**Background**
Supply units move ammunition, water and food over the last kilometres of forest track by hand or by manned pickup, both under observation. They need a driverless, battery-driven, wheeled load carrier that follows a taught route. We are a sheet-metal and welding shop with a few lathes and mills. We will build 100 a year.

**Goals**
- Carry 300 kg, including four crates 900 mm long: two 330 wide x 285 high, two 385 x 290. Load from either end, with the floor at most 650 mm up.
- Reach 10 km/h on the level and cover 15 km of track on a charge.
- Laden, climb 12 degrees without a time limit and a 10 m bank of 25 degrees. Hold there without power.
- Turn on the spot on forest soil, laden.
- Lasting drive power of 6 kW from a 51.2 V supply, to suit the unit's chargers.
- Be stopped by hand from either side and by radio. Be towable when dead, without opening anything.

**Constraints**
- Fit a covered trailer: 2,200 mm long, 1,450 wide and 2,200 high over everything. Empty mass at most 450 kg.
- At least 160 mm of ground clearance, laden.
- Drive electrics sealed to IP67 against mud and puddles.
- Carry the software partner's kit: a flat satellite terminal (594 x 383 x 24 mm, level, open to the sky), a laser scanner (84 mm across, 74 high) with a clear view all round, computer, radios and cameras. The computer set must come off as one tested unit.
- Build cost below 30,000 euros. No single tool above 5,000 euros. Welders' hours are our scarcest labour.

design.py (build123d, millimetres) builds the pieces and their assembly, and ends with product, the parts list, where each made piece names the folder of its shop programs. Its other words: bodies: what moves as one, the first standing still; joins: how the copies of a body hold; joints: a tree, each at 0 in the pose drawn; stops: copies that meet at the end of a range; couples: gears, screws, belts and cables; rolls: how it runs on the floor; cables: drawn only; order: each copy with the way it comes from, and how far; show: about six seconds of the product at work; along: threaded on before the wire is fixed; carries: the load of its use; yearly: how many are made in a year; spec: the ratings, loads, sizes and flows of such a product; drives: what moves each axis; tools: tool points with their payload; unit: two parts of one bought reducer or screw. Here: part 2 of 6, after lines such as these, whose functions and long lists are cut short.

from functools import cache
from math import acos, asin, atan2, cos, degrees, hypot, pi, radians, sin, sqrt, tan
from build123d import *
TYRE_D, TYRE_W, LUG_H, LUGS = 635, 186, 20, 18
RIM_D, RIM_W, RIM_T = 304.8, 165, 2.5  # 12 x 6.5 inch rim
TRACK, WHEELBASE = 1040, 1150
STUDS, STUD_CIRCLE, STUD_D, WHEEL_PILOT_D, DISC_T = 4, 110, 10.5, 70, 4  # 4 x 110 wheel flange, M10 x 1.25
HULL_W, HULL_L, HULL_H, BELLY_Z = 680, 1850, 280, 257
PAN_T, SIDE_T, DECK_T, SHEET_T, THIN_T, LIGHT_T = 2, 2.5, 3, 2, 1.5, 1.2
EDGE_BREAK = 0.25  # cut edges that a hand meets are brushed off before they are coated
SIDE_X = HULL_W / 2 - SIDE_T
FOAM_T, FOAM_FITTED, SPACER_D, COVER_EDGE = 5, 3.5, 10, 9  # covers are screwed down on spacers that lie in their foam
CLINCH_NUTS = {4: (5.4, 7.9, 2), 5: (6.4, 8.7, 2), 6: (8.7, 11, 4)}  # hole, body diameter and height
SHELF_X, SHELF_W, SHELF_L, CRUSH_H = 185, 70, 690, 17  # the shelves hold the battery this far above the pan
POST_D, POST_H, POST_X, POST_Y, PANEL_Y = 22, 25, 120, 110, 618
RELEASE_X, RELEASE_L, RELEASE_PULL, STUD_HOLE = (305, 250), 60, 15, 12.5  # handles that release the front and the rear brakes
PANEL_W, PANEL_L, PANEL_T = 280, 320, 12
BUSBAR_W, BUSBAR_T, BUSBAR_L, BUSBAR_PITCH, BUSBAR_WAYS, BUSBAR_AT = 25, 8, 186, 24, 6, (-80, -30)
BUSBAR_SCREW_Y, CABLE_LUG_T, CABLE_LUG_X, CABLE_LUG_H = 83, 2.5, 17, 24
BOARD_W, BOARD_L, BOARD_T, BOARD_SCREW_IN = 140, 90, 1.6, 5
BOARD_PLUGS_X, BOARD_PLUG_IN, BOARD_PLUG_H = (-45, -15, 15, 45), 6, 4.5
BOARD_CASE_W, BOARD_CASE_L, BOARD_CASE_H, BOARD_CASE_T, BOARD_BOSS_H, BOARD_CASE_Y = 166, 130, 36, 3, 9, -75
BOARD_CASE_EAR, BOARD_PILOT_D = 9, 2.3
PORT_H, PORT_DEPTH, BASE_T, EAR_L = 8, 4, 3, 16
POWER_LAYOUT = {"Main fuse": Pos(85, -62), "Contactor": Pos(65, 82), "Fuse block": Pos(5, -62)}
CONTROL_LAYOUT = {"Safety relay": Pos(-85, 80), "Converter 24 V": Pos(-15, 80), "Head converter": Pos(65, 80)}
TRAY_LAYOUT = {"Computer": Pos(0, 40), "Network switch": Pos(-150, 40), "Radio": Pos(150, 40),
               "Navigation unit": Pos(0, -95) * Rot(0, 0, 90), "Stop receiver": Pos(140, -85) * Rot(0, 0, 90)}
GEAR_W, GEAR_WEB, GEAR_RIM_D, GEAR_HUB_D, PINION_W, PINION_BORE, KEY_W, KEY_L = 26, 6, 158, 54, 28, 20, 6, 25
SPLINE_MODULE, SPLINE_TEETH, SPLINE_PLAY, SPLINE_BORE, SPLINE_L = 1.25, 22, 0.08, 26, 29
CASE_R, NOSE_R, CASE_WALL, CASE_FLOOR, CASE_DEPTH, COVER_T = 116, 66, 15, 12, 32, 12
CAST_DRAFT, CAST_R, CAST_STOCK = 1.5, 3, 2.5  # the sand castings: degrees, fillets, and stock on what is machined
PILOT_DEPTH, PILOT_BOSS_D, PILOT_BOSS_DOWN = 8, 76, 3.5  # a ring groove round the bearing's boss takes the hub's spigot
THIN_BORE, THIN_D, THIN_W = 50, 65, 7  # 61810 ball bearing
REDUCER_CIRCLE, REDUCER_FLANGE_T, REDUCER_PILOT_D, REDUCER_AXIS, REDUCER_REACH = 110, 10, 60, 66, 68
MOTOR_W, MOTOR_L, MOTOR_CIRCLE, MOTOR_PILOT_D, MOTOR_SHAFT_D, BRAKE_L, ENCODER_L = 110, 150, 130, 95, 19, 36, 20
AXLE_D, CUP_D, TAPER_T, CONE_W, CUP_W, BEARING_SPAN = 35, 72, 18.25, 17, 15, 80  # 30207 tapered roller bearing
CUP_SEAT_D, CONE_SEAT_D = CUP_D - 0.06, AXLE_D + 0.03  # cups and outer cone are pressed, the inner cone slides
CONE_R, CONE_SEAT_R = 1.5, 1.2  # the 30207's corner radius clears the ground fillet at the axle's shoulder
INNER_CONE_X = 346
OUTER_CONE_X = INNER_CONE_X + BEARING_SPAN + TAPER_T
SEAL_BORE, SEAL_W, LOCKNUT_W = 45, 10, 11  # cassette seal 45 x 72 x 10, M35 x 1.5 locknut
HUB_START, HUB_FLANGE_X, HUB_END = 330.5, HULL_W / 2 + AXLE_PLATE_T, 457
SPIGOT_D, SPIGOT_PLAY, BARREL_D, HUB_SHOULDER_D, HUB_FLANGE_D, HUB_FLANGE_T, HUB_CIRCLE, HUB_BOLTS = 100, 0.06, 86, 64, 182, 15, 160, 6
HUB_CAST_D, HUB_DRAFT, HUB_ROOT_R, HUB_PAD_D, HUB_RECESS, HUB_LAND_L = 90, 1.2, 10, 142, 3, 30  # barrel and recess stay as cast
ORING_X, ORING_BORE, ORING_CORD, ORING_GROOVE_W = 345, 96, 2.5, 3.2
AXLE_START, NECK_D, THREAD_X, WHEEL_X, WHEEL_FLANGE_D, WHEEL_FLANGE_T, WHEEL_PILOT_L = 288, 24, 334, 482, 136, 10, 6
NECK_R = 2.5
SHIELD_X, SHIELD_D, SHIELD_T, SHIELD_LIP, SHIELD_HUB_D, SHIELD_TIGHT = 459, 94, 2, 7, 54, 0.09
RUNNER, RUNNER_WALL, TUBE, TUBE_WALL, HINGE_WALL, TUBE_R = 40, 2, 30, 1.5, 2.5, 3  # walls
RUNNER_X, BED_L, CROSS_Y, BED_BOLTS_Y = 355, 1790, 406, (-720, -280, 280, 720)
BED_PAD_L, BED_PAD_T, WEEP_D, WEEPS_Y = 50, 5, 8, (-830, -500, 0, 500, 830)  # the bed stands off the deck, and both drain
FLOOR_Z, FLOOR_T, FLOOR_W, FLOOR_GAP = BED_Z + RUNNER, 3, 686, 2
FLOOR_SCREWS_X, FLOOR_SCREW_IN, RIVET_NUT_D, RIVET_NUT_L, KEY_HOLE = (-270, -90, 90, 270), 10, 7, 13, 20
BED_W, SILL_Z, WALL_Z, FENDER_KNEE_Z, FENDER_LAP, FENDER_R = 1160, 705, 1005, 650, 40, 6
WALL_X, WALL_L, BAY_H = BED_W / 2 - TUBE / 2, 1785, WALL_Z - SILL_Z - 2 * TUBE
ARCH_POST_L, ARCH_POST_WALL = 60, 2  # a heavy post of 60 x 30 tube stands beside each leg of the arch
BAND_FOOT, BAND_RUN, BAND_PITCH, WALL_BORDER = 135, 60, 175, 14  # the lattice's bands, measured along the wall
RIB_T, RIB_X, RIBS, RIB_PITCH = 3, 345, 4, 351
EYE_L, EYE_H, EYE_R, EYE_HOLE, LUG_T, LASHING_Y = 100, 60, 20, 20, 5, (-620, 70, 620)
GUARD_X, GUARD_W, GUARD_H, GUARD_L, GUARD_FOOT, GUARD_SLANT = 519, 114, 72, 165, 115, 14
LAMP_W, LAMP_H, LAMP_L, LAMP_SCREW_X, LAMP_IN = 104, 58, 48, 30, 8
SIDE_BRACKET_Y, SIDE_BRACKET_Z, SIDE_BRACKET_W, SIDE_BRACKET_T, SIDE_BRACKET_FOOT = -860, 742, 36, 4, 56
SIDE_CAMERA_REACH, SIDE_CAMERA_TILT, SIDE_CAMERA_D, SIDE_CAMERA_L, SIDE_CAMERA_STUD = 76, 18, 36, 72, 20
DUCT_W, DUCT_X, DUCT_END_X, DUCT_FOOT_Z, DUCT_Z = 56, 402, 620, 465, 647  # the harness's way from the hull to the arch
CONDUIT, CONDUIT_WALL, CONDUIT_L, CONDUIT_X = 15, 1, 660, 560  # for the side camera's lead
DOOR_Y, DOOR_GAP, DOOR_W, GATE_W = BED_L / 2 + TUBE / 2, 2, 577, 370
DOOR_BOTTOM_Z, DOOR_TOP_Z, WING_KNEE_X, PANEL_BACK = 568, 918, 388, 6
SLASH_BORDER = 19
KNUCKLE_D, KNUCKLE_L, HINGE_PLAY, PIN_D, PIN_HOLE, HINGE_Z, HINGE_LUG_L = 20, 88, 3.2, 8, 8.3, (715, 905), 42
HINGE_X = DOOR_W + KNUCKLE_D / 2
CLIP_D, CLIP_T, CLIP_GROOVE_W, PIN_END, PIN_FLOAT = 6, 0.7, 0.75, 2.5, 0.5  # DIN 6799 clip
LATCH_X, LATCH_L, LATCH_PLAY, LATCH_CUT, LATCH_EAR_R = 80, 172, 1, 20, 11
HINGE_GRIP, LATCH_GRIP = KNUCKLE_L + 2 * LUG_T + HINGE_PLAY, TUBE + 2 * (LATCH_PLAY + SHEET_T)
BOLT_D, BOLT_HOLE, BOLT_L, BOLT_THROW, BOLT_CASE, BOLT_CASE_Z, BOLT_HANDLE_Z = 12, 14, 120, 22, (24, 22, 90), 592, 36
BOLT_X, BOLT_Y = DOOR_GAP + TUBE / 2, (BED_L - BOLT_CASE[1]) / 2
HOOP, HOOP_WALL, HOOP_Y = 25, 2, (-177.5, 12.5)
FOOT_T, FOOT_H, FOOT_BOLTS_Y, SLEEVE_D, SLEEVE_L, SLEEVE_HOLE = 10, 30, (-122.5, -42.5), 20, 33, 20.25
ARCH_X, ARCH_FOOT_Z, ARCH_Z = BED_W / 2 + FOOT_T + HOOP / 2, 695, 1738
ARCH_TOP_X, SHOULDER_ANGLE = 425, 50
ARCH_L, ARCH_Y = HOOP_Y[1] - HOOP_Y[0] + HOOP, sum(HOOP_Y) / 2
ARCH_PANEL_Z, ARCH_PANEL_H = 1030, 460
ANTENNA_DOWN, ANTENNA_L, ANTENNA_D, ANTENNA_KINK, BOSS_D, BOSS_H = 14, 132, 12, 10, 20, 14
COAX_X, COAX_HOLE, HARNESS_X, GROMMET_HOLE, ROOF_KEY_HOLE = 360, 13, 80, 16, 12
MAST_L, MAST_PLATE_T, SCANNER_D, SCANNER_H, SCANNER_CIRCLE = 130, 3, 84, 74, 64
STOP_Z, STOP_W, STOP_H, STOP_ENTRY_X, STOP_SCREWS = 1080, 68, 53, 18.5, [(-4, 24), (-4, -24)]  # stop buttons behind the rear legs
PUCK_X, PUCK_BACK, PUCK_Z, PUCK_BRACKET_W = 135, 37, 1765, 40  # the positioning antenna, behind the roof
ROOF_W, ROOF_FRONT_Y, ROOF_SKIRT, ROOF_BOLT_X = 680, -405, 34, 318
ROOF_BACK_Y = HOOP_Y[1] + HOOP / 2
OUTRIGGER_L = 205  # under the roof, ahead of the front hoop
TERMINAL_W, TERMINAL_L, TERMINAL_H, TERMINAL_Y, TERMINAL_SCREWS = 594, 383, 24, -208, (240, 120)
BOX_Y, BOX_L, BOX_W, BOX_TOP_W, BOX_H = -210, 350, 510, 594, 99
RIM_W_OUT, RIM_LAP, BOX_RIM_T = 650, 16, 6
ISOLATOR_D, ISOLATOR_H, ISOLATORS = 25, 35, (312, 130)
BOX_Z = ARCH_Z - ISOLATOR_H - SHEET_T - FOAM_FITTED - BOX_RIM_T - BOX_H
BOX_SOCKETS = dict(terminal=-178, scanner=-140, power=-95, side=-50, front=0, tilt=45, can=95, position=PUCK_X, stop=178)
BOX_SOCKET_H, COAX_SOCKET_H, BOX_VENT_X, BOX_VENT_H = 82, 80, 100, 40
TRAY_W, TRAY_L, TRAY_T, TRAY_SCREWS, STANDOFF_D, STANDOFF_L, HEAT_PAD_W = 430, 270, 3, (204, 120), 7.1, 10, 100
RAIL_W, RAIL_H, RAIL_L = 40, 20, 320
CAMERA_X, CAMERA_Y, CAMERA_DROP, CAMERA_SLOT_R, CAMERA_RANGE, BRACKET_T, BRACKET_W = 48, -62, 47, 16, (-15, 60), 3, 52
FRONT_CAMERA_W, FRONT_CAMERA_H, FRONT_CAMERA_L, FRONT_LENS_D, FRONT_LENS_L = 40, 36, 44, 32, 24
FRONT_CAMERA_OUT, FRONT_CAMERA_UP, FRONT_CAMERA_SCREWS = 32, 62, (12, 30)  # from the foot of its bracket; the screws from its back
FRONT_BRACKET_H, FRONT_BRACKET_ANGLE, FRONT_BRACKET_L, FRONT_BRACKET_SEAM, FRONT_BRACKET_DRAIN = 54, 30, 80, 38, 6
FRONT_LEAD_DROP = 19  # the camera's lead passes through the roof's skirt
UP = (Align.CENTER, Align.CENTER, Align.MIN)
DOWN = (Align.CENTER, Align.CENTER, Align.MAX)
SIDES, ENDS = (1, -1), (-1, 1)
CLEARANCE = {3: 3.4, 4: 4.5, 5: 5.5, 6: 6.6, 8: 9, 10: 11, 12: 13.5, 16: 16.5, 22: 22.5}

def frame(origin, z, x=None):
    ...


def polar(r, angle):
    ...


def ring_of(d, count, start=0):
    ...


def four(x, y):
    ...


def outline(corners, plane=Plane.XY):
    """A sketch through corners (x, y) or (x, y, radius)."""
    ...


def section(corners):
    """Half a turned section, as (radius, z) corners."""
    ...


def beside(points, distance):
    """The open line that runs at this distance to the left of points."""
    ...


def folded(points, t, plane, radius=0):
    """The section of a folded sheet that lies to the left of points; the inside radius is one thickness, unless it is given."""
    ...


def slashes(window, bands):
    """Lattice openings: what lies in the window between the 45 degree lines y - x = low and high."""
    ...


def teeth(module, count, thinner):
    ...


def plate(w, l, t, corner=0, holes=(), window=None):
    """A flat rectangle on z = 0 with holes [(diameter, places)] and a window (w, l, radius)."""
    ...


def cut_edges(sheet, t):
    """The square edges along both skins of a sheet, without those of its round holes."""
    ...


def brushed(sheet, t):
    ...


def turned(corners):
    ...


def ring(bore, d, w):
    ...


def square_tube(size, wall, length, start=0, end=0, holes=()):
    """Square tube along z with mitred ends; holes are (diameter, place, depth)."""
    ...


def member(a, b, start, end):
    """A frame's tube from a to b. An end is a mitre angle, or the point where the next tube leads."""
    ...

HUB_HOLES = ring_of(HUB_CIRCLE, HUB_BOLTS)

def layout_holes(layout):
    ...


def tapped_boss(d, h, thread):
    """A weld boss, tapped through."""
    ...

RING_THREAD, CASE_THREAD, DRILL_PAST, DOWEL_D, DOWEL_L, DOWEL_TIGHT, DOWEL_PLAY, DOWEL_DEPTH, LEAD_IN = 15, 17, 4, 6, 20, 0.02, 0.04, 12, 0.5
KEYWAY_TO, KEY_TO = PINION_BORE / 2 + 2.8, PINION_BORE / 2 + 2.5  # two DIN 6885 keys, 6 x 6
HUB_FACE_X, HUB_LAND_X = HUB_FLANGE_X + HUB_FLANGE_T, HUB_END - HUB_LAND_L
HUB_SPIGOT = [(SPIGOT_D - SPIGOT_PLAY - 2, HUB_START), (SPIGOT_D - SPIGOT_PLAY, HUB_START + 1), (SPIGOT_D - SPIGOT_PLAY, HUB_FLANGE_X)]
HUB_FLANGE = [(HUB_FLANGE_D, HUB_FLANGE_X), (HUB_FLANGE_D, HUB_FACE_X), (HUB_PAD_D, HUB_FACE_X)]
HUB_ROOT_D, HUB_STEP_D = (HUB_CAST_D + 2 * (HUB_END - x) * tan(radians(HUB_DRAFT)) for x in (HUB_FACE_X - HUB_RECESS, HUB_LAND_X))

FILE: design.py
HUB_SKIN = [(HUB_PAD_D - 2 * HUB_RECESS, HUB_FACE_X - HUB_RECESS, CAST_R), (HUB_ROOT_D, HUB_FACE_X - HUB_RECESS, HUB_ROOT_R), (HUB_STEP_D, HUB_LAND_X)]
HUB_LAND = [(BARREL_D, HUB_LAND_X + (HUB_STEP_D - BARREL_D) / 2), (BARREL_D, HUB_END - 1), (BARREL_D - 2, HUB_END)]
HUB_MOUTH_X = SIDE_X - PILOT_BOSS_DOWN + 1
HUB_INSIDE = [(PILOT_BOSS_D + 4, HUB_START), (PILOT_BOSS_D + 2, HUB_START + 1), (PILOT_BOSS_D + 2, HUB_MOUTH_X), (CUP_SEAT_D + 2, HUB_MOUTH_X),
              (CUP_SEAT_D, HUB_MOUTH_X + 1), (CUP_SEAT_D, INNER_CONE_X + TAPER_T), (HUB_SHOULDER_D, INNER_CONE_X + TAPER_T),
              (HUB_SHOULDER_D, OUTER_CONE_X - TAPER_T), (CUP_SEAT_D, OUTER_CONE_X - TAPER_T), (CUP_SEAT_D, HUB_END - 1), (CUP_SEAT_D + 2, HUB_END)]
SPLINE_D = SPLINE_MODULE * (SPLINE_TEETH + 2)
CONE_SEAT_X, LAND_END_X, FLANGE_BACK_X = OUTER_CONE_X - TAPER_T, SHIELD_X + 6, WHEEL_X - WHEEL_FLANGE_T
AXLE_SPLINE = [(SPLINE_D - 3, AXLE_START), (SPLINE_D, AXLE_START + 1.5), (SPLINE_D, AXLE_START + SPLINE_L),
               (NECK_D, AXLE_START + SPLINE_L, NECK_R), (NECK_D, THREAD_X, NECK_R)]
AXLE_SHANK = [(AXLE_D - 3, THREAD_X), (AXLE_D, THREAD_X + 1.5), (AXLE_D, CONE_SEAT_X - 1), (CONE_SEAT_D, CONE_SEAT_X),
              (CONE_SEAT_D, OUTER_CONE_X, CONE_SEAT_R), (SEAL_BORE - 2, OUTER_CONE_X), (SEAL_BORE, OUTER_CONE_X + 1.5), (SEAL_BORE, LAND_END_X),
              (SHIELD_HUB_D, LAND_END_X), (SHIELD_HUB_D + 10, FLANGE_BACK_X)]
AXLE_FLANGE = [(WHEEL_FLANGE_D, FLANGE_BACK_X), (WHEEL_FLANGE_D, WHEEL_X), (WHEEL_PILOT_D - 0.2, WHEEL_X),
               (WHEEL_PILOT_D - 0.2, WHEEL_X + WHEEL_PILOT_L - 1), (WHEEL_PILOT_D - 2.2, WHEEL_X + WHEEL_PILOT_L)]
STUD_HOLES = ring_of(STUD_CIRCLE, STUDS)
SHIELD_OUTSIDE = [(SHIELD_D, -SHIELD_LIP), (SHIELD_D, SHIELD_T), (SHIELD_HUB_D, SHIELD_T), (SHIELD_HUB_D, 6)]
SHIELD_INSIDE = [(SHIELD_D - 2 * SHIELD_T, -SHIELD_LIP), (SHIELD_D - 2 * SHIELD_T, 0), (SEAL_BORE - SHIELD_TIGHT, 0), (SEAL_BORE - SHIELD_TIGHT, 6)]


@cache
def make_hub_housing():
    with BuildPart() as part:
        revolve(section([(d / 2, x - HUB_START, *r) for d, x, *r in HUB_SPIGOT + HUB_FLANGE + HUB_SKIN + HUB_LAND + HUB_INSIDE[::-1]]), Axis.Z)
        with Locations((0, 0, ORING_X - HUB_START - ORING_GROOVE_W / 2)):
            add(ring(ORING_BORE, SPIGOT_D, ORING_GROOVE_W), mode=Mode.SUBTRACT)
        with Locations(*HUB_HOLES):
            Hole(CLEARANCE[8] / 2)
    return part.part


@cache
def make_axle():
    line = [(d / 2, x - AXLE_START, *r) for d, x, *r in AXLE_SPLINE + AXLE_SHANK + AXLE_FLANGE]
    with BuildPart() as part:
        revolve(section([(0, 0), *line, (0, line[-1][1])]), Axis.Z)
        with BuildSketch():
            Circle(SPLINE_D / 2 + 1)
            add(teeth(SPLINE_MODULE, SPLINE_TEETH, SPLINE_PLAY), mode=Mode.SUBTRACT)
        extrude(amount=SPLINE_L + NECK_R, mode=Mode.SUBTRACT)
        with Locations(*STUD_HOLES):
            Hole(STUD_D / 2)
    return part.part


@cache
def make_mud_shield():
    return turned([(d / 2, z) for d, z in SHIELD_OUTSIDE + SHIELD_INSIDE[::-1]])


# ---------------------------------------------------------------- electrics
BATTERY_Z = BELLY_Z + PAN_T + CRUSH_H
BUSBAR_HOLES = [(0, BUSBAR_PITCH * (k - (BUSBAR_WAYS - 1) / 2)) for k in range(BUSBAR_WAYS)]
BUSBAR_FIXINGS = [(0, s * BUSBAR_SCREW_Y) for s in ENDS]
BOARD_CASE_EARS = [(s * (BOARD_CASE_W / 2 + BOARD_CASE_EAR), 0) for s in SIDES]
POWER_PANEL_HOLES = layout_holes(POWER_LAYOUT) + [(BUSBAR_AT[0], BUSBAR_AT[1] + y) for _, y in BUSBAR_FIXINGS]
CONTROL_PANEL_HOLES = layout_holes(CONTROL_LAYOUT) + [(x, BOARD_CASE_Y) for x, _ in BOARD_CASE_EARS]
BOARD_HOLES = four(BOARD_W / 2 - BOARD_SCREW_IN, BOARD_L / 2 - BOARD_SCREW_IN)
LID_HOLES = four(BOARD_CASE_W / 2 - 6, BOARD_CASE_L / 2 - 6)


@cache
def make_power_panel():
    return plate(PANEL_W, PANEL_L, PANEL_T, 10, [(CLEARANCE[6], four(POST_X, POST_Y)), (5, POWER_PANEL_HOLES)])


@cache
def make_control_panel():
    return plate(PANEL_W, PANEL_L, TRAY_T, 10, [(CLEARANCE[6], four(POST_X, POST_Y)), (CLINCH_NUTS[5][0], CONTROL_PANEL_HOLES)])


@cache
def make_busbar():
    return plate(BUSBAR_W, BUSBAR_L, BUSBAR_T, 0, [(6, BUSBAR_HOLES), (CLEARANCE[5], BUSBAR_FIXINGS)])


@cache
def make_controller_board():
    return plate(BOARD_W, BOARD_L, BOARD_T, 0, [(3.2, BOARD_HOLES)])


@cache
def make_board_case():
    """The plugs go in from above, between board and wall; their leads drop into the open slots."""
    wall = BOARD_CASE_T
    with BuildPart() as part:
        with BuildSketch():
            RectangleRounded(BOARD_CASE_W, BOARD_CASE_L, 6)
        extrude(amount=BOARD_CASE_H)
        with BuildSketch():
            RectangleRounded(BOARD_CASE_W + 4 * BOARD_CASE_EAR, 24, 6)
        extrude(amount=BASE_T)
        with BuildSketch(Plane.XY.offset(wall)):
            RectangleRounded(BOARD_CASE_W - 2 * wall, BOARD_CASE_L - 2 * wall, 3)
            with Locations(*LID_HOLES):
                Circle(5, mode=Mode.SUBTRACT)
        extrude(amount=BOARD_CASE_H, mode=Mode.SUBTRACT)
        with Locations(*BOARD_HOLES):
            Cylinder(4, BOARD_BOSS_H, align=UP)
        with Locations(*BOARD_HOLES):
            Hole(BOARD_PILOT_D / 2)
        with Locations(*[(x, y, BOARD_CASE_H) for x, y in LID_HOLES]):
            Hole(BOARD_PILOT_D / 2, 8.5)
        with Locations(*BOARD_CASE_EARS):
            Hole(CLEARANCE[5] / 2)
        with BuildSketch(Plane.XZ):
            with Locations(*[(x, BOARD_CASE_H) for x in BOARD_PLUGS_X]):
                SlotCenterToCenter(2 * (BOARD_CASE_H - BOARD_BOSS_H - BOARD_T - BOARD_PLUG_H), 6.5, rotation=90)  # cable slots
        extrude(amount=BOARD_CASE_L, both=True, mode=Mode.SUBTRACT)
    return part.part


@cache
def make_board_lid():
    return plate(BOARD_CASE_W, BOARD_CASE_L, BOARD_CASE_T, 6, [(CLEARANCE[3], LID_HOLES)])


# ---------------------------------------------------------------- bed
HALF = TUBE / 2
RUNNER_L = BED_L - RUNNER
END_FLOOR_L, MIDDLE_FLOOR_L = BED_L / 2 - CROSS_Y - 1.5 * FLOOR_GAP, 2 * CROSS_Y - FLOOR_GAP
END_FLOOR_Y = CROSS_Y + FLOOR_GAP / 2 + END_FLOOR_L / 2
FENDER_X = RUNNER_X + RUNNER / 2
FENDER_TOP = [(FENDER_X, FLOOR_Z - FENDER_LAP), (FENDER_X, FENDER_KNEE_Z), (FENDER_X + SILL_Z - FENDER_KNEE_Z, SILL_Z), (BED_W / 2, SILL_Z)]
CORNER_POST_Y, RIBS_Y = WALL_L / 2 - HALF, [RIB_PITCH * (k - (RIBS - 1) / 2) for k in range(RIBS)]
# Each side panel runs from a heavy post to the next post
BAY_ENDS = {"Front side panel": (HOOP_Y[0] - ARCH_POST_L / 2, TUBE - WALL_L / 2),
            "Middle side panel": (HOOP_Y[1] - ARCH_POST_L / 2, HOOP_Y[0] + ARCH_POST_L / 2),
            "Rear side panel": (HOOP_Y[1] + ARCH_POST_L / 2, WALL_L / 2 - TUBE)}
BAYS = {name: abs(b - a) for name, (a, b) in BAY_ENDS.items()}
RIB_EDGE = [(FENDER_X, FLOOR_Z), *FENDER_TOP[1:3], (WALL_X - HALF, SILL_Z)]
# Behind each door a knee of tube carries the corner post, and with it a strap's pull on the top eye
KNEE_TUBES, KNEE_LINE = ["Knee foot", "Knee brace", "Knee arm"], beside(RIB_EDGE, HALF)
KNEE = {name: member(*KNEE_LINE[k:k + 2], KNEE_LINE[k - 1] if k else 0, KNEE_LINE[k + 2] if k < 2 else 0) for k, name in enumerate(KNEE_TUBES)}
UNDER_FENDER = beside(FENDER_TOP, -THIN_T)


def floor_holes(length):
    return [(x, s * (length / 2 - FLOOR_SCREW_IN)) for s in ENDS for x in FLOOR_SCREWS_X]


def runner_wall(side, along, across=0):
    """A place in the middle of the top (1) or bottom (-1) wall of a bed tube."""
    return frame((across, side * (RUNNER - RUNNER_WALL) / 2, along), (0, 1, 0))


@cache
def make_runner():
    """The bed's bolts bear on the lower wall; the key reaches them through the upper, whose holes are then plugged."""
    holes = [(d, runner_wall(side, RUNNER_L / 2 + y), RUNNER_WALL) for y in BED_BOLTS_Y for side, d in ((1, KEY_HOLE), (-1, CLEARANCE[12]))]
    weeps = [(WEEP_D, runner_wall(-1, RUNNER_L / 2 + y), RUNNER_WALL) for y in WEEPS_Y]
    return square_tube(RUNNER, RUNNER_WALL, RUNNER_L, 45, -45, holes + weeps)


@cache
def make_bed_pad():
    return plate(RUNNER - 2 * TUBE_R, BED_PAD_L, BED_PAD_T, 3, [(CLEARANCE[12], [(0, 0)])])


@cache
def make_end_member():
    """The door bolts' holes go through both walls, so that mud and water fall out."""
    middle = RUNNER_L / 2
    screws = [(RIVET_NUT_D, runner_wall(1, RUNNER_X + x, middle - (END_FLOOR_Y + END_FLOOR_L / 2 - FLOOR_SCREW_IN)), RUNNER_WALL) for x in FLOOR_SCREWS_X]
    bolts = [(BOLT_HOLE, runner_wall(side, RUNNER_X + s * BOLT_X, middle - BOLT_Y), RUNNER_WALL) for s in SIDES for side in SIDES]
    return square_tube(RUNNER, RUNNER_WALL, 2 * RUNNER_X, 45, -45, screws + bolts)


@cache
def make_cross_member():
    length = 2 * RUNNER_X - RUNNER
    holes = [(RIVET_NUT_D, runner_wall(1, length / 2 + x, s * (FLOOR_SCREW_IN + FLOOR_GAP / 2)), RUNNER_WALL) for x in FLOOR_SCREWS_X for s in SIDES]
    weeps = [(WEEP_D, runner_wall(-1, along), RUNNER_WALL) for along in (RUNNER, length - RUNNER)]
    return square_tube(RUNNER, RUNNER_WALL, length, holes=holes + weeps)


@cache
def make_fender():
    with BuildPart() as part:
        extrude(folded([(x - FENDER_X, z - SILL_Z) for x, z in FENDER_TOP[::-1]], THIN_T, Plane.XZ, FENDER_R), amount=WALL_L / 2, both=True)
        chamfer(cut_edges(part, THIN_T), EDGE_BREAK)
    return part.part


@cache
def make_fender_rib():
    corners = RIB_EDGE + beside(RIB_EDGE, FENDER_X - RIB_X)[::-1]
    with BuildPart() as part:
        extrude(outline([(x - FENDER_X, z - SILL_Z) for x, z in corners]), amount=RIB_T / 2, both=True)
    return part.part


@cache
def make_knee_foot():
    return square_tube(TUBE, HINGE_WALL, *KNEE["Knee foot"]["cut"])


@cache
def make_knee_brace():
    return square_tube(TUBE, HINGE_WALL, *KNEE["Knee brace"]["cut"])


@cache
def make_knee_arm():
    return square_tube(TUBE, HINGE_WALL, *KNEE["Knee arm"]["cut"])


@cache
def make_duct_riser():
    """Covers the hull's glands and the harness up to the fender; it is open below."""
    w, depth, h = DUCT_W / 2, DUCT_X - UNDER_FENDER[0][0], DUCT_Z + LIGHT_T - DUCT_FOOT_Z
    with BuildPart() as part:
        extrude(folded([(-depth, -w), (0, -w), (0, w), (-depth, w)], LIGHT_T, Plane.XY), amount=h, dir=(0, 0, 1))
        chamfer(part.edges().filter_by(Axis.Y).group_by(Axis.X)[0].group_by(Axis.Z)[-1], FENDER_R / 3)
    return part.part


@cache
def make_duct_arm():
    """A trough under the fender, out to the arch's leg; the harness's plugs lie in it, and are reached from its open end."""
    w, length, h, knee = DUCT_W / 2, DUCT_END_X - DUCT_X, UNDER_FENDER[2][1] - DUCT_Z, UNDER_FENDER[2][0] - DUCT_X + 2
    with BuildPart() as part:
        extrude(folded([(-w, h), (-w, 0), (w, 0), (w, h)], LIGHT_T, Plane.YZ), amount=length, dir=(1, 0, 0))
        extrude(outline([(0, h - knee), (knee, h), (0, h)], Plane.XZ), amount=DUCT_W, both=True, mode=Mode.SUBTRACT)
        with Locations((CONDUIT_X - DUCT_X, 0, h)):
            Box(CONDUIT + 1, 2 * DUCT_W, CONDUIT + 0.5, align=DOWN, mode=Mode.SUBTRACT)
        chamfer(cut_edges(part, LIGHT_T), EDGE_BREAK)
    return part.part


@cache
def make_conduit():
    return square_tube(CONDUIT, CONDUIT_WALL, CONDUIT_L)


def sleeve_holes(length):
    return [(SLEEVE_HOLE, frame((0, 0, length / 2 + y), (0, 1, 0)), TUBE) for y in FOOT_BOLTS_Y]


@cache
def make_sill():
    return square_tube(TUBE, TUBE_WALL, WALL_L - 2 * TUBE, holes=sleeve_holes(WALL_L - 2 * TUBE))


@cache
def make_top_rail():
    return square_tube(TUBE, TUBE_WALL, WALL_L - TUBE, 45, -45, sleeve_holes(WALL_L - TUBE))


@cache
def make_corner_post():
    return square_tube(TUBE, HINGE_WALL, WALL_Z - SILL_Z - HALF, 0, -45)


@cache
def make_wall_post():
    with BuildPart() as part:
        with BuildSketch():
            RectangleRounded(TUBE, ARCH_POST_L, TUBE_R)
            RectangleRounded(TUBE - 2 * ARCH_POST_WALL, ARCH_POST_L - 2 * ARCH_POST_WALL, TUBE_R - ARCH_POST_WALL, mode=Mode.SUBTRACT)
        extrude(amount=BAY_H)
    return part.part


@cache
def make_crush_sleeve():
    return ring(CLEARANCE[10], SLEEVE_D, SLEEVE_L)


def lattice(corners, window, bands, more=()):
    with BuildPart() as part:
        with BuildSketch():
            add(outline(corners))
            add([*slashes(window, bands), *more], mode=Mode.SUBTRACT)
        extrude(amount=LIGHT_T / 2, both=True)
        chamfer(cut_edges(part, LIGHT_T), EDGE_BREAK)
    return part.part


def box_corners(w, h, border=0):
    return [(border, border), (w - border, border), (w - border, h - border), (border, h - border)]


def long_panel(name):
    """Fills one clear stretch of wall, from the heavy post at x = 0 to the corner post: a wide opening, with one band before it and two beyond."""
    length, low, high, band = BAYS[name], WALL_BORDER, BAY_H - WALL_BORDER, BAND_FOOT + BAND_RUN
    window = [(band - low, low), (length - low, low), (length - low, high), (low, high), (low, band - low)]
    edges = [BAND_FOOT + k * BAND_PITCH + run - length for k in range(2) for run in (0, BAND_RUN)]
    corner = outline([(low, low, 3), (BAND_FOOT - low, low, 3), (low, BAND_FOOT - low, 3)])
    return lattice(box_corners(length, BAY_H), window, zip([-length, *edges[1::2]], [*edges[::2], BAY_H]), [corner])


@cache
def make_front_side_panel():
    return long_panel("Front side panel")


@cache
def make_rear_side_panel():
    return long_panel("Rear side panel")


@cache
def make_middle_side_panel():
    """Between the two heavy posts"""
    w = BAYS["Middle side panel"]
    middle = (BAY_H - w) / 2
    return lattice(box_corners(w, BAY_H), box_corners(w, BAY_H, WALL_BORDER), [(-w, middle - BAND_RUN / 2), (middle + BAND_RUN / 2, BAY_H)])


@cache
def make_lashing_eye():
    with BuildPart() as part:
        extrude(outline([(0, 0), (EYE_L, 0), (EYE_L, 5), (EYE_L - EYE_H, EYE_H, EYE_R), (0, EYE_H, EYE_R)]), amount=LUG_T / 2, both=True)
        with Locations((EYE_R + 6, EYE_H - EYE_R - 5)):
            Hole(EYE_HOLE / 2)
    return part.part


@cache
def make_hinge_lug():
    """Its straight back stops the door at half a turn."""
    r, post, back = KNUCKLE_D / 2 - 1, BED_W / 2 - HINGE_X, KNUCKLE_D / 2
    with BuildPart() as part:
        with BuildSketch():
            with BuildLine():
                arc = ThreePointArc((-r, 0), (0, -r), (r, 0))
                Polyline(arc @ 1, (back, 4), (back, HINGE_LUG_L - 8), (back - 8, HINGE_LUG_L), (post, HINGE_LUG_L), (post, 12), arc @ 0)
            make_face()
            Circle(PIN_HOLE / 2, mode=Mode.SUBTRACT)
        extrude(amount=LUG_T)
    return part.part


@cache
def make_lamp_guard():
    w = GUARD_W / 2
    with BuildPart() as part:
        extrude(folded([(-w, GUARD_H), (-w, 0), (w, 0), (w, GUARD_H)], THIN_T, Plane.XZ), amount=GUARD_L, dir=(0, 1, 0))
        side = [(0, GUARD_H), (GUARD_SLANT, 12), (GUARD_SLANT, -1), (GUARD_SLANT + GUARD_FOOT, -1), (GUARD_SLANT + GUARD_FOOT, 12), (GUARD_L, GUARD_H)]
        extrude(outline(side, Plane.YZ), amount=GUARD_W, both=True, mode=Mode.INTERSECT)
        with Locations(*[(s * LAMP_SCREW_X, LAMP_IN + LAMP_L / 2) for s in SIDES]):
            Hole(CLEARANCE[6] / 2, 2 * SHEET_T)
    return part.part


@cache
def make_side_bracket():
    """Its arm lies along x; on the post it rises outward, so that the camera looks down beside the wheel."""
    r, foot = SIDE_BRACKET_W / 2, polar(SIDE_BRACKET_FOOT, 90 - SIDE_CAMERA_TILT)
    with BuildPart() as part:
        extrude(folded([foot, (0, 0), (SIDE_CAMERA_REACH, 0)], SIDE_BRACKET_T, Plane.XZ), amount=r, both=True)
        with Locations((SIDE_CAMERA_REACH, 0)):
            Cylinder(r, SIDE_BRACKET_T, align=UP)
            Hole(STUD_HOLE / 2, 2 * SIDE_BRACKET_T)
    return part.part


@cache
def make_end_floor():
    with BuildPart() as part:
        add(plate(FLOOR_W, END_FLOOR_L, FLOOR_T, 5, [(CLEARANCE[5], floor_holes(END_FLOOR_L))]))
        with BuildSketch():
            with Locations((0, -END_FLOOR_L / 2)):
                RectangleRounded(2 * BOLT_X + BOLT_HOLE + 6, 2 * BOLT_CASE[1], 8)  # notch for the door bolts
        extrude(amount=FLOOR_T, mode=Mode.SUBTRACT)
        chamfer(cut_edges(part, FLOOR_T), EDGE_BREAK)
    return part.part


@cache
def make_middle_floor():
    return brushed(plate(FLOOR_W, MIDDLE_FLOOR_L, FLOOR_T, 5, [(CLEARANCE[5], floor_holes(MIDDLE_FLOOR_L))]), FLOOR_T)


STIFFENER_L = 2 * RUNNER_X - RUNNER - 10


@cache
def make_floor_stiffener():
    return square_tube(HOOP, HOOP_WALL, STIFFENER_L)


# ---------------------------------------------------------------- doors
WING_FOOT_Z = FENDER_KNEE_Z - 2
LEAF_EDGE = [(GATE_W, WING_FOOT_Z), (GATE_W + SILL_Z - WING_FOOT_Z, SILL_Z), (DOOR_W, SILL_Z), (DOOR_W, WALL_Z), (WING_KNEE_X + WALL_Z - DOOR_TOP_Z, WALL_Z),
             (WING_KNEE_X, DOOR_TOP_Z), (DOOR_GAP, DOOR_TOP_Z), (DOOR_GAP, DOOR_BOTTOM_Z), (GATE_W, DOOR_BOTTOM_Z), (GATE_W, DOOR_TOP_Z - TUBE)]
LEAF_LINE = beside(LEAF_EDGE, HALF)
LEAF_LINE[0] = (GATE_W, WING_FOOT_Z + HALF * sqrt(2))
LEAF_TUBES = ["Wing strut", "Wing bottom rail", "Hinge stile", "Wing top rail", "Wing brace",
              "Door top rail", "Meeting stile", "Door bottom rail", "Door stile"]
LEAF = {name: member(LEAF_LINE[k], LEAF_LINE[k + 1], LEAF_LINE[k - 1] if k else 45, LEAF_LINE[k + 2] if k < 8 else 0) for k, name in enumerate(LEAF_TUBES)}
GATE_AT = (DOOR_GAP + TUBE, DOOR_BOTTOM_Z + TUBE)
WING_AT = (GATE_W, SILL_Z + TUBE)


def leaf_tube(name, holes=(), wall=TUBE_WALL):
    return square_tube(TUBE, wall, *LEAF[name]["cut"], holes)


@cache
def make_wing_strut():
    return leaf_tube("Wing strut")


@cache
def make_wing_bottom_rail():
    return leaf_tube("Wing bottom rail")


@cache
def make_hinge_stile():
    return leaf_tube("Hinge stile", wall=HINGE_WALL)


@cache
def make_wing_top_rail():
    return leaf_tube("Wing top rail")


@cache
def make_wing_brace():
    return leaf_tube("Wing brace")


@cache
def make_door_top_rail():
    """Its hole takes the latch's pin in one leaf, and its plunger in the other."""
    return leaf_tube("Door top rail", [(PIN_HOLE, frame((0, 0, LEAF_LINE[5][0] - LATCH_X), (0, 1, 0)), TUBE)])


@cache
def make_meeting_stile():
    return leaf_tube("Meeting stile")


@cache
def make_door_bottom_rail():
    return leaf_tube("Door bottom rail")


@cache
def make_door_stile():
    return leaf_tube("Door stile")


@cache
def make_door_panel():
    w, h = GATE_W - TUBE - GATE_AT[0], DOOR_TOP_Z - TUBE - GATE_AT[1]
    return lattice(box_corners(w, h), box_corners(w, h, SLASH_BORDER + 2), [(-400, -220), (-116, 9), (118, 400)])


@cache
def make_wing_panel():
    inner = [(GATE_W, WING_FOOT_Z + TUBE * sqrt(2)), *beside(LEAF_EDGE, TUBE)[1:6], (GATE_W, DOOR_TOP_Z - TUBE)]
    corners = [(x - WING_AT[0], z - WING_AT[1]) for x, z in inner]
    (left, _), _, (right, _), (_, top), (knee, _) = corners[:5]
    left, right, top, knee = left + 26, right - 26, top - 14, knee + 6
    window = [(left, SLASH_BORDER), (right, SLASH_BORDER), (right, top), (knee, top), (left, top - knee + left)]
    return lattice(corners, window, [(-400, -40), (27, 400)])


@cache
def make_hinge_knuckle():
    bore, r = PIN_HOLE / 2, KNUCKLE_D / 2
    return turned([(bore, 0), (r, 0), (r, KNUCKLE_L - 1), (r - 1, KNUCKLE_L), (bore, KNUCKLE_L)])


def clipped_pin(grip):
    """Bright bar with a clip groove at each end of its grip, which begins at z = 0."""
    r, end = PIN_D / 2, CLIP_GROOVE_W + PIN_END
    half = [(0, -end), (r - LEAD_IN, -end), (r, LEAD_IN - end), (r, -CLIP_GROOVE_W), (CLIP_D / 2, -CLIP_GROOVE_W), (CLIP_D / 2, 0), (r, 0)]
    return turned(half + [(x, grip - z) for x, z in half[::-1]])


@cache
def make_hinge_pin():
    return clipped_pin(HINGE_GRIP + PIN_FLOAT)


@cache
def make_latch_pin():
    return clipped_pin(LATCH_GRIP + PIN_FLOAT)


@cache
def make_latch():
    """A saddle that drops over both top rails; thrown back past upright, it rests on the end of its web."""
    w, top = LATCH_GRIP / 2, HALF + SHEET_T
    far = -LATCH_L
    with BuildPart() as part:
        extrude(folded([(w, -LATCH_EAR_R), (w, top), (-w, top), (-w, -LATCH_EAR_R)], SHEET_T, Plane.YZ), amount=LATCH_L, both=True)
        side = [(far, -LATCH_EAR_R, 4), (LATCH_EAR_R, -LATCH_EAR_R, 10), (LATCH_EAR_R, 10, 10), (-LATCH_CUT, 10, 2), (-LATCH_CUT, top), (far, top)]
        extrude(outline(side, Plane.XZ), amount=LATCH_GRIP, both=True, mode=Mode.INTERSECT)
        with Locations(*[frame((x, 0, 0), (0, 1, 0)) for x in (0, -2 * LATCH_X)]):
            Hole(PIN_HOLE / 2)
    return part.part


# ---------------------------------------------------------------- arch
ARCH_TOP = (ARCH_TOP_X, ARCH_Z - HOOP / 2)
ARCH_KNEE = (ARCH_X, ARCH_TOP[1] - (ARCH_X - ARCH_TOP_X) * tan(radians(SHOULDER_ANGLE)))
HOOP_LINE = [(ARCH_X, ARCH_FOOT_Z), ARCH_KNEE, ARCH_TOP, (-ARCH_TOP_X, ARCH_TOP[1]), (-ARCH_X, ARCH_KNEE[1])]
LEG = member(*HOOP_LINE[:2], 0, HOOP_LINE[2])
SHOULDER = member(*HOOP_LINE[1:3], HOOP_LINE[0], HOOP_LINE[3])
TOP = member(*HOOP_LINE[2:4], HOOP_LINE[1], HOOP_LINE[4])
ANTENNA_SEAT = frame((-HOOP / 2, 0, SHOULDER["cut"][0] - ANTENNA_DOWN), (-1, 0, 0), (0, 0, 1))
COAX_GROMMETS = [frame((HOOP / 2, 0, ARCH_TOP_X + s * COAX_X), (1, 0, 0)) for s in SIDES]
HARNESS_GROMMETS = [frame((0, -HOOP / 2, ARCH_TOP_X + s * HARNESS_X), (0, -1, 0)) for s in SIDES]
SCANNER_HOLES = ring_of(SCANNER_CIRCLE, 4, 45)
STOP_GROMMETS = {sx: frame((0, -sx * HOOP / 2, STOP_Z - ARCH_FOOT_Z), (0, -sx, 0)) for sx in SIDES}


def top_tube(holes):
    """The roof's bolts bear on the upper wall, and go in through the lower."""
    wall = (HOOP - HOOP_WALL) / 2
    bolts = [(d, frame((x, 0, ARCH_TOP_X + s * ROOF_BOLT_X), (1, 0, 0)), HOOP_WALL) for s in SIDES for x, d in ((-wall, CLEARANCE[6]), (wall, ROOF_KEY_HOLE))]
    return square_tube(HOOP, HOOP_WALL, *TOP["cut"], bolts + holes)


@cache
def make_arch_leg():
    return square_tube(HOOP, HOOP_WALL, *LEG["cut"])

def rear_leg(sx):
    """The stop button's lead leaves through its back."""
    return square_tube(HOOP, HOOP_WALL, *LEG["cut"], [(GROMMET_HOLE, STOP_GROMMETS[sx], 2 * HOOP_WALL)])


@cache
def make_left_rear_leg():
    return rear_leg(1)


@cache
def make_right_rear_leg():
    return rear_leg(-1)


@cache
def make_stop_plate():
    return plate(STOP_W, STOP_W, BRACKET_T, 6, [(GROMMET_HOLE + 4, [(STOP_ENTRY_X, 0)]), (CLEARANCE[5], STOP_SCREWS)])


@cache
def make_antenna_bracket():
    with BuildPart() as part:
        extrude(folded([(PUCK_BACK + PUCK_BRACKET_W / 2, 0), (0, 0), (0, ARCH_Z - HOOP + TUBE_R - PUCK_Z)], BRACKET_T, Plane.YZ),
                amount=PUCK_BRACKET_W / 2, both=True)
        with Locations((0, PUCK_BACK)):
            Hole(STUD_HOLE / 2, 2 * BRACKET_T)
    return part.part


@cache
def make_rear_shoulder():
    return square_tube(HOOP, HOOP_WALL, *SHOULDER["cut"])


@cache
def make_front_shoulder():
    return square_tube(HOOP, HOOP_WALL, *SHOULDER["cut"], [(COAX_HOLE, ANTENNA_SEAT, 2 * HOOP_WALL)])


@cache
def make_front_top_tube():
    return top_tube([(GROMMET_HOLE, at, 2 * HOOP_WALL) for at in COAX_GROMMETS])


@cache
def make_rear_top_tube():
    return top_tube([(GROMMET_HOLE, at, 2 * HOOP_WALL) for at in HARNESS_GROMMETS])


@cache
def make_outrigger():
    """The terminal's front screw bears on its upper wall, and goes in through the lower."""
    wall, along = (HOOP - HOOP_WALL) / 2, HOOP_Y[0] - HOOP / 2 - TERMINAL_Y + TERMINAL_SCREWS[1]
    holes = [(d, frame((x, 0, along), (1, 0, 0)), HOOP_WALL) for x, d in ((-wall, CLEARANCE[6]), (wall, ROOF_KEY_HOLE))]
    return square_tube(HOOP, HOOP_WALL, OUTRIGGER_L, holes=holes)


@cache
def make_arch_foot():
    return plate(ARCH_L, FOOT_H, FOOT_T, 5, [(10, [(y - ARCH_Y, 0) for y in FOOT_BOLTS_Y])])


@cache
def make_arch_panel():
    w = ARCH_L - HOOP
    window = [(22, 40), (w - 22, 40), (w - 22, ARCH_PANEL_H - 60), (22, ARCH_PANEL_H - 60)]
    return lattice(box_corners(w, ARCH_PANEL_H), window, [(-200, 30), (90, 180), (240, 500)])


@cache
def make_antenna_boss():
    return tapped_boss(BOSS_D, BOSS_H, 12)


@cache
def make_mast():
    return square_tube(HOOP, HOOP_WALL, MAST_L)


@cache
def make_mast_plate():
    with BuildPart() as part:
        Cylinder(SCANNER_D / 2, MAST_PLATE_T, align=UP)
        with Locations(*SCANNER_HOLES):
            Hole(CLEARANCE[4] / 2)
    return part.part


# ---------------------------------------------------------------- head
BOX_LINE = [(-BOX_TOP_W / 2, BOX_H), (-BOX_W / 2, 0), (BOX_W / 2, 0), (BOX_TOP_W / 2, BOX_H)]
BOX_TAPER = (BOX_TOP_W - BOX_W) / 2 / BOX_H
BOX_WALL_LINE = [(-BOX_TOP_W / 2, BOX_H), (-BOX_W / 2, 0, 2 * SHEET_T), (BOX_W / 2, 0, 2 * SHEET_T), (BOX_TOP_W / 2, BOX_H)]
COAX_SEATS = [frame((s * (BOX_W / 2 + COAX_SOCKET_H * BOX_TAPER), HOOP_Y[0] - BOX_Y, COAX_SOCKET_H), (s, 0, -BOX_TAPER)) for s in SIDES]
BOX_RIM_L = BOX_L + 2 * RIM_LAP
BOX_LID_HOLES = [(x, s * (BOX_L + RIM_LAP - 4) / 2) for s in ENDS for x in (-210, -70, 70, 210)] + four(ISOLATORS[0], 45)
ROOF_BOLTS = [(s * ROOF_BOLT_X, y) for y in HOOP_Y for s in SIDES]
ROOF_ISOLATORS = [(x, BOX_Y + y) for x, y in four(*ISOLATORS)]
ROOF_TERMINAL = [(x, TERMINAL_Y + y) for x, y in four(*TERMINAL_SCREWS)]
ROOF_FRONT = frame((0, ROOF_FRONT_Y, SHEET_T - FRONT_LEAD_DROP), (0, -1, 0), (1, 0, 0))
FRONT_PLUG_UP = ARCH_Z + SHEET_T - FRONT_LEAD_DROP - BOX_Z - FRONT_BRACKET_H - FRONT_CAMERA_UP
FRONT_CAMERA_HOLES = [frame((s * FRONT_CAMERA_W / 2, 0, along), (s, 0, 0)) for s in SIDES for along in FRONT_CAMERA_SCREWS]


@cache
def make_roof():
    """Its underside lies on the hoops, which pass through notches in the skirts."""
    w, bend, low = ROOF_W / 2, 2 * SHEET_T, SHEET_T - ROOF_SKIRT
    with BuildPart() as part:
        extrude(folded([(w, low), (w, SHEET_T), (-w, SHEET_T), (-w, low)], SHEET_T, Plane.XZ.offset(-ROOF_BACK_Y)),
                amount=ROOF_BACK_Y - ROOF_FRONT_Y - bend - SHEET_T, dir=(0, -1, 0))
        extrude(folded([(ROOF_FRONT_Y + 20, SHEET_T), (ROOF_FRONT_Y, SHEET_T), (ROOF_FRONT_Y, low)], SHEET_T, Plane.YZ), amount=w - bend - SHEET_T, both=True)
        with Locations(*[(s * w, y) for s in SIDES for y in HOOP_Y]):
            Box(2 * (bend + SHEET_T), HOOP + 2, 2 * ROOF_SKIRT, mode=Mode.SUBTRACT)
        chamfer(cut_edges(part, SHEET_T), EDGE_BREAK)
        with Locations(*ROOF_BOLTS, *ROOF_ISOLATORS, *ROOF_TERMINAL):
            Hole(CLEARANCE[6] / 2, bend)
        with Locations(ROOF_FRONT):
            Hole(GROMMET_HOLE / 2, bend)
    return part.part


@cache
def make_box_shell():
    cut_back = SHEET_T * BOX_TAPER / hypot(1, BOX_TAPER)
    line = [(x - cut_back * BOX_TAPER * (z > 0) * (1 if x > 0 else -1), z - cut_back * (z > 0)) for x, z in BOX_LINE]
    with BuildPart() as part:
        extrude(folded(line, SHEET_T, Plane.XZ), amount=BOX_L / 2 - SHEET_T, both=True)
        with Locations(*COAX_SEATS):
            Hole(CLEARANCE[16] / 2, 2 * SHEET_T)
        with Locations(*four(*TRAY_SCREWS)):
            Hole(STANDOFF_D / 2, 2 * SHEET_T)  # M4 clinch standoffs
    return part.part


def box_wall(holes):
    with BuildPart() as part:
        extrude(outline(BOX_WALL_LINE), amount=SHEET_T / 2, both=True)
        chamfer(cut_edges(part, SHEET_T), EDGE_BREAK)
        with Locations(*holes):
            Hole(CLEARANCE[16] / 2)
    return part.part


@cache
def make_box_front():
    return box_wall([(BOX_VENT_X, BOX_VENT_H)])


@cache
def make_box_back():
    return box_wall([(x, BOX_SOCKET_H) for x in BOX_SOCKETS.values()])


def box_top_piece(t, screw_hole, isolator_hole, window):
    return plate(RIM_W_OUT, BOX_RIM_L, t, 10, [(screw_hole, BOX_LID_HOLES), (isolator_hole, four(*ISOLATORS))],
                 (BOX_TOP_W - 12, BOX_L - 8, 5) if window else None)


@cache
def make_box_rim():
    return brushed(box_top_piece(BOX_RIM_T, 5, CLEARANCE[6], True), BOX_RIM_T)


@cache
def make_box_gasket():
    return box_top_piece(FOAM_T, SPACER_D + 0.5, SPACER_D + 0.5, True)


@cache
def make_box_lid():
    return box_top_piece(SHEET_T, CLEARANCE[5], CLEARANCE[6], False)


@cache
def make_electronics_tray():
    return plate(TRAY_W, TRAY_L, TRAY_T, 8, [(CLEARANCE[4], four(*TRAY_SCREWS)), (CLINCH_NUTS[4][0], layout_holes(TRAY_LAYOUT))])


@cache
def make_keel_rail():
    with BuildPart() as part:
        extrude(folded([(-RAIL_W / 2, 0), (-RAIL_W / 2, -RAIL_H), (RAIL_W / 2, -RAIL_H), (RAIL_W / 2, 0)], SHEET_T, Plane.XZ), amount=RAIL_L / 2, both=True)
        chamfer(cut_edges(part, SHEET_T), EDGE_BREAK)
    return part.part


@cache
def make_camera_bracket():
    """The origin is the pivot, on the face that the camera is clamped to."""
    lost = degrees((CLEARANCE[5] - 5) / 2 / CAMERA_SLOT_R)
    with BuildPart() as part:
        extrude(folded([(0, -CAMERA_SLOT_R - 12), (0, CAMERA_DROP), (-24, CAMERA_DROP)], BRACKET_T, Plane.XZ), amount=BRACKET_W / 2, both=True)
        with BuildSketch(Plane.YZ):
            Circle(CLEARANCE[5] / 2)
            with BuildLine(mode=Mode.PRIVATE):
                arc = CenterArc((0, 0), CAMERA_SLOT_R, CAMERA_RANGE[0] + lost - 90, CAMERA_RANGE[1] - CAMERA_RANGE[0] - 2 * lost)
            SlotArc(arc, CLEARANCE[5])
        extrude(amount=2 * BRACKET_T, both=True, mode=Mode.SUBTRACT)
    return part.part


@cache
def make_front_bracket():
    """A trough that rises from the box's front to the roof's edge, clear of the skirt; water leaves by the gap at its foot."""
    w, top, back = FRONT_CAMERA_W / 2 + SHEET_T, FRONT_CAMERA_UP + 11, FRONT_CAMERA_OUT
    # The web lies on z = 0, along y; upright() takes a place ahead of the box's front and above the foot
    upright = lambda out, up, r=0: (*tuple(Vector(out, up).rotate(Axis.Z, -FRONT_BRACKET_ANGLE))[:2], r)
    lip = FRONT_BRACKET_DRAIN / tan(radians(FRONT_BRACKET_ANGLE))
    cheek = [(FRONT_BRACKET_DRAIN, -1), (FRONT_BRACKET_L, -1), (FRONT_BRACKET_L, lip), upright(back + FRONT_CAMERA_L - 4, top, 8),
             upright(back, top, 6), upright(back, FRONT_BRACKET_SEAM, 8), upright(0, FRONT_BRACKET_SEAM), (FRONT_BRACKET_DRAIN, lip)]
    with BuildPart() as part:
        extrude(folded([(-w, top), (-w, 0), (w, 0), (w, top)], SHEET_T, Plane.XZ), amount=2 * FRONT_BRACKET_L, dir=(0, 1, 0))
        extrude(outline(cheek, Plane.YZ), amount=2 * w, both=True, mode=Mode.INTERSECT)
        with Locations(*[frame((0, *upright(back + along, FRONT_CAMERA_UP)[:2]), (1, 0, 0)) for along in FRONT_CAMERA_SCREWS]):
            Hole(CLEARANCE[4] / 2)
    return part.part


# ---------------------------------------------------------------- bought: wheels, bearings and drives
@cache
def make_tyre():
    bead, crown, w = RIM_D / 2, TYRE_D / 2, TYRE_W / 2
    body = crown - LUG_H
    outer = [(bead, RIM_W / 2), (bead + 20, RIM_W / 2, 6), (bead + 70, w + 1, 110), (body - 9, w - 8, 26), (body, 28, 200)]
    inner = [(bead, RIM_W / 2 - 12), (bead + 22, RIM_W / 2 - 9, 12), (bead + 70, w - 7, 100), (body - 18, w - 15, 19), (body - 9, 28, 200)]
    whole = lambda half: half + [(c[0], -c[1], *c[2:]) for c in half[::-1]]
    tread = [(body - 62, w - 12), (body - 30, w), (crown - 9, w - 2, 9), (crown, 36, 200)]
    lug = [(52, -10), (24, -8), (-20, 36), (-52, w + 5), (-20, w + 5), (6, 50)]
    with BuildPart() as part:
        planes = [Plane(Rot(0, 0, 180 * (k + 0.5) / LUGS) * Plane.YZ.offset(body - 80).location) for k in range(2 * LUGS)]
        extrude([outline([(y, SIDES[k % 2] * z) for y, z in lug], plane).face() for k, plane in enumerate(planes)], amount=110)
        revolve(section(whole(tread)), Axis.Z, mode=Mode.INTERSECT)
        revolve(section(whole(outer)), Axis.Z)
        revolve(section(whole(inner)), Axis.Z, mode=Mode.SUBTRACT)
    return part.part


@cache
def make_rim():
    bead, w, face = RIM_D / 2, RIM_W / 2, WHEEL_X - TRACK / 2
    half = [(bead + 17, w + 10), (bead + 16, w), (bead, w), (bead, w - 24), (bead - 18, w - 38)]
    with BuildPart() as part:
        line = half + [(r, -z) for r, z in half[::-1]]
        revolve(section(line + beside(line, -RIM_T)[::-1]), Axis.Z)
        disc = [(WHEEL_PILOT_D / 2, face), (78, face), (108, face + 24), (bead - 19, face + 24)]
        revolve(section(disc + beside(disc, DISC_T)[::-1]), Axis.Z)
        with Locations(*STUD_HOLES):
            Hole(CLEARANCE[10] / 2)
        with Locations(*ring_of(192, 8, 22.5)):
            Hole(11)
        with Locations((bead - 32, 0, face + 24)):
            Cylinder(4, 45, align=UP)  # valve
    return part.part


@cache
def make_wheel_stud():
    return turned([(0, -4), (8, -4), (8, 0), (STUD_D / 2, 0), (STUD_D / 2, 10), (5, 10), (5, 31), (4, 32), (0, 32)])


@cache
def make_wheel_nut():
    with BuildPart() as part:
        Cylinder(11, 3, align=UP)
        with BuildSketch():
            RegularPolygon(7.5, 6, major_radius=False)
        extrude(amount=12)
        Hole(5)
    return part.part


@cache
def make_hub_cone():
    return turned([(AXLE_D / 2, 0, CONE_R), (26, 0), (26, 2), (32.9, 3.25), (29.6, CONE_W - 1), (22.5, CONE_W - 1), (22.5, CONE_W), (AXLE_D / 2, CONE_W)])


@cache
def make_hub_cup():
    return turned([(33, TAPER_T - CUP_W), (CUP_D / 2, TAPER_T - CUP_W), (CUP_D / 2, TAPER_T), (29.1, TAPER_T)])


@cache
def make_hub_seal():
    """The cassette's sleeve turns with the axle; both its parts are drawn as one ring"""
    return ring(SEAL_BORE, CUP_D, SEAL_W)


@cache
def make_locknut():
    with BuildPart() as part:
        add(ring(AXLE_D, 52, LOCKNUT_W))
        with PolarLocations(26, 4):
            Box(4, 5, LOCKNUT_W, align=UP, mode=Mode.SUBTRACT)
    return part.part


@cache
def make_o_ring(bore, cord):
    with BuildPart() as part:
        Torus((bore + cord) / 2, cord / 2)
    return part.part


@cache
def make_grease_nipple():
    with BuildPart() as part:
        revolve(section([(0, -5.5), (3, -5.5), (3, 3), (2.3, 6), (3.25, 8), (2, 10), (0, 10)]), Axis.Z)
        with BuildSketch():
            RegularPolygon(3.5, 6, major_radius=False)
        extrude(amount=3)
    return part.part


@cache
def make_case_fitting(h):
    """A breather or a plug with a hexagon head, and a round cap up to this height."""
    with BuildPart() as part:
        Cylinder(4, 8, align=DOWN)
        with BuildSketch():
            RegularPolygon(5.5, 6, major_radius=False)
        extrude(amount=4)
        Cylinder(5, h, align=UP)
    return part.part


def bearing_ring(bore, d, ball, mode):
    """One ring of the 61810, with the track of its balls."""
    with BuildPart() as part:
        add(ring(bore, d, THIN_W))
        with Locations((0, 0, THIN_W / 2)):
            Torus((THIN_BORE + THIN_D) / 4, ball / 2, mode=mode)
    return part.part


@cache
def make_gear_inner_ring():
    return bearing_ring(THIN_BORE, 55, 4, Mode.ADD)


@cache
def make_gear_outer_ring():
    return bearing_ring(55.1, THIN_D, 4.1, Mode.SUBTRACT)


PINION_SEAT = COVER_T + (CASE_DEPTH - PINION_W) / 2
KEY_SEATS = [Rot(0, 0, turn) * Pos(KEY_TO - KEY_W / 2, 0, PINION_SEAT + PINION_W / 2) for turn in (0, 180)]
INPUT = frame((REDUCER_REACH, 0, -REDUCER_AXIS), (1, 0, 0), (0, 1, 0))
MOTOR_HOLES = ring_of(MOTOR_CIRCLE, 4, 45)
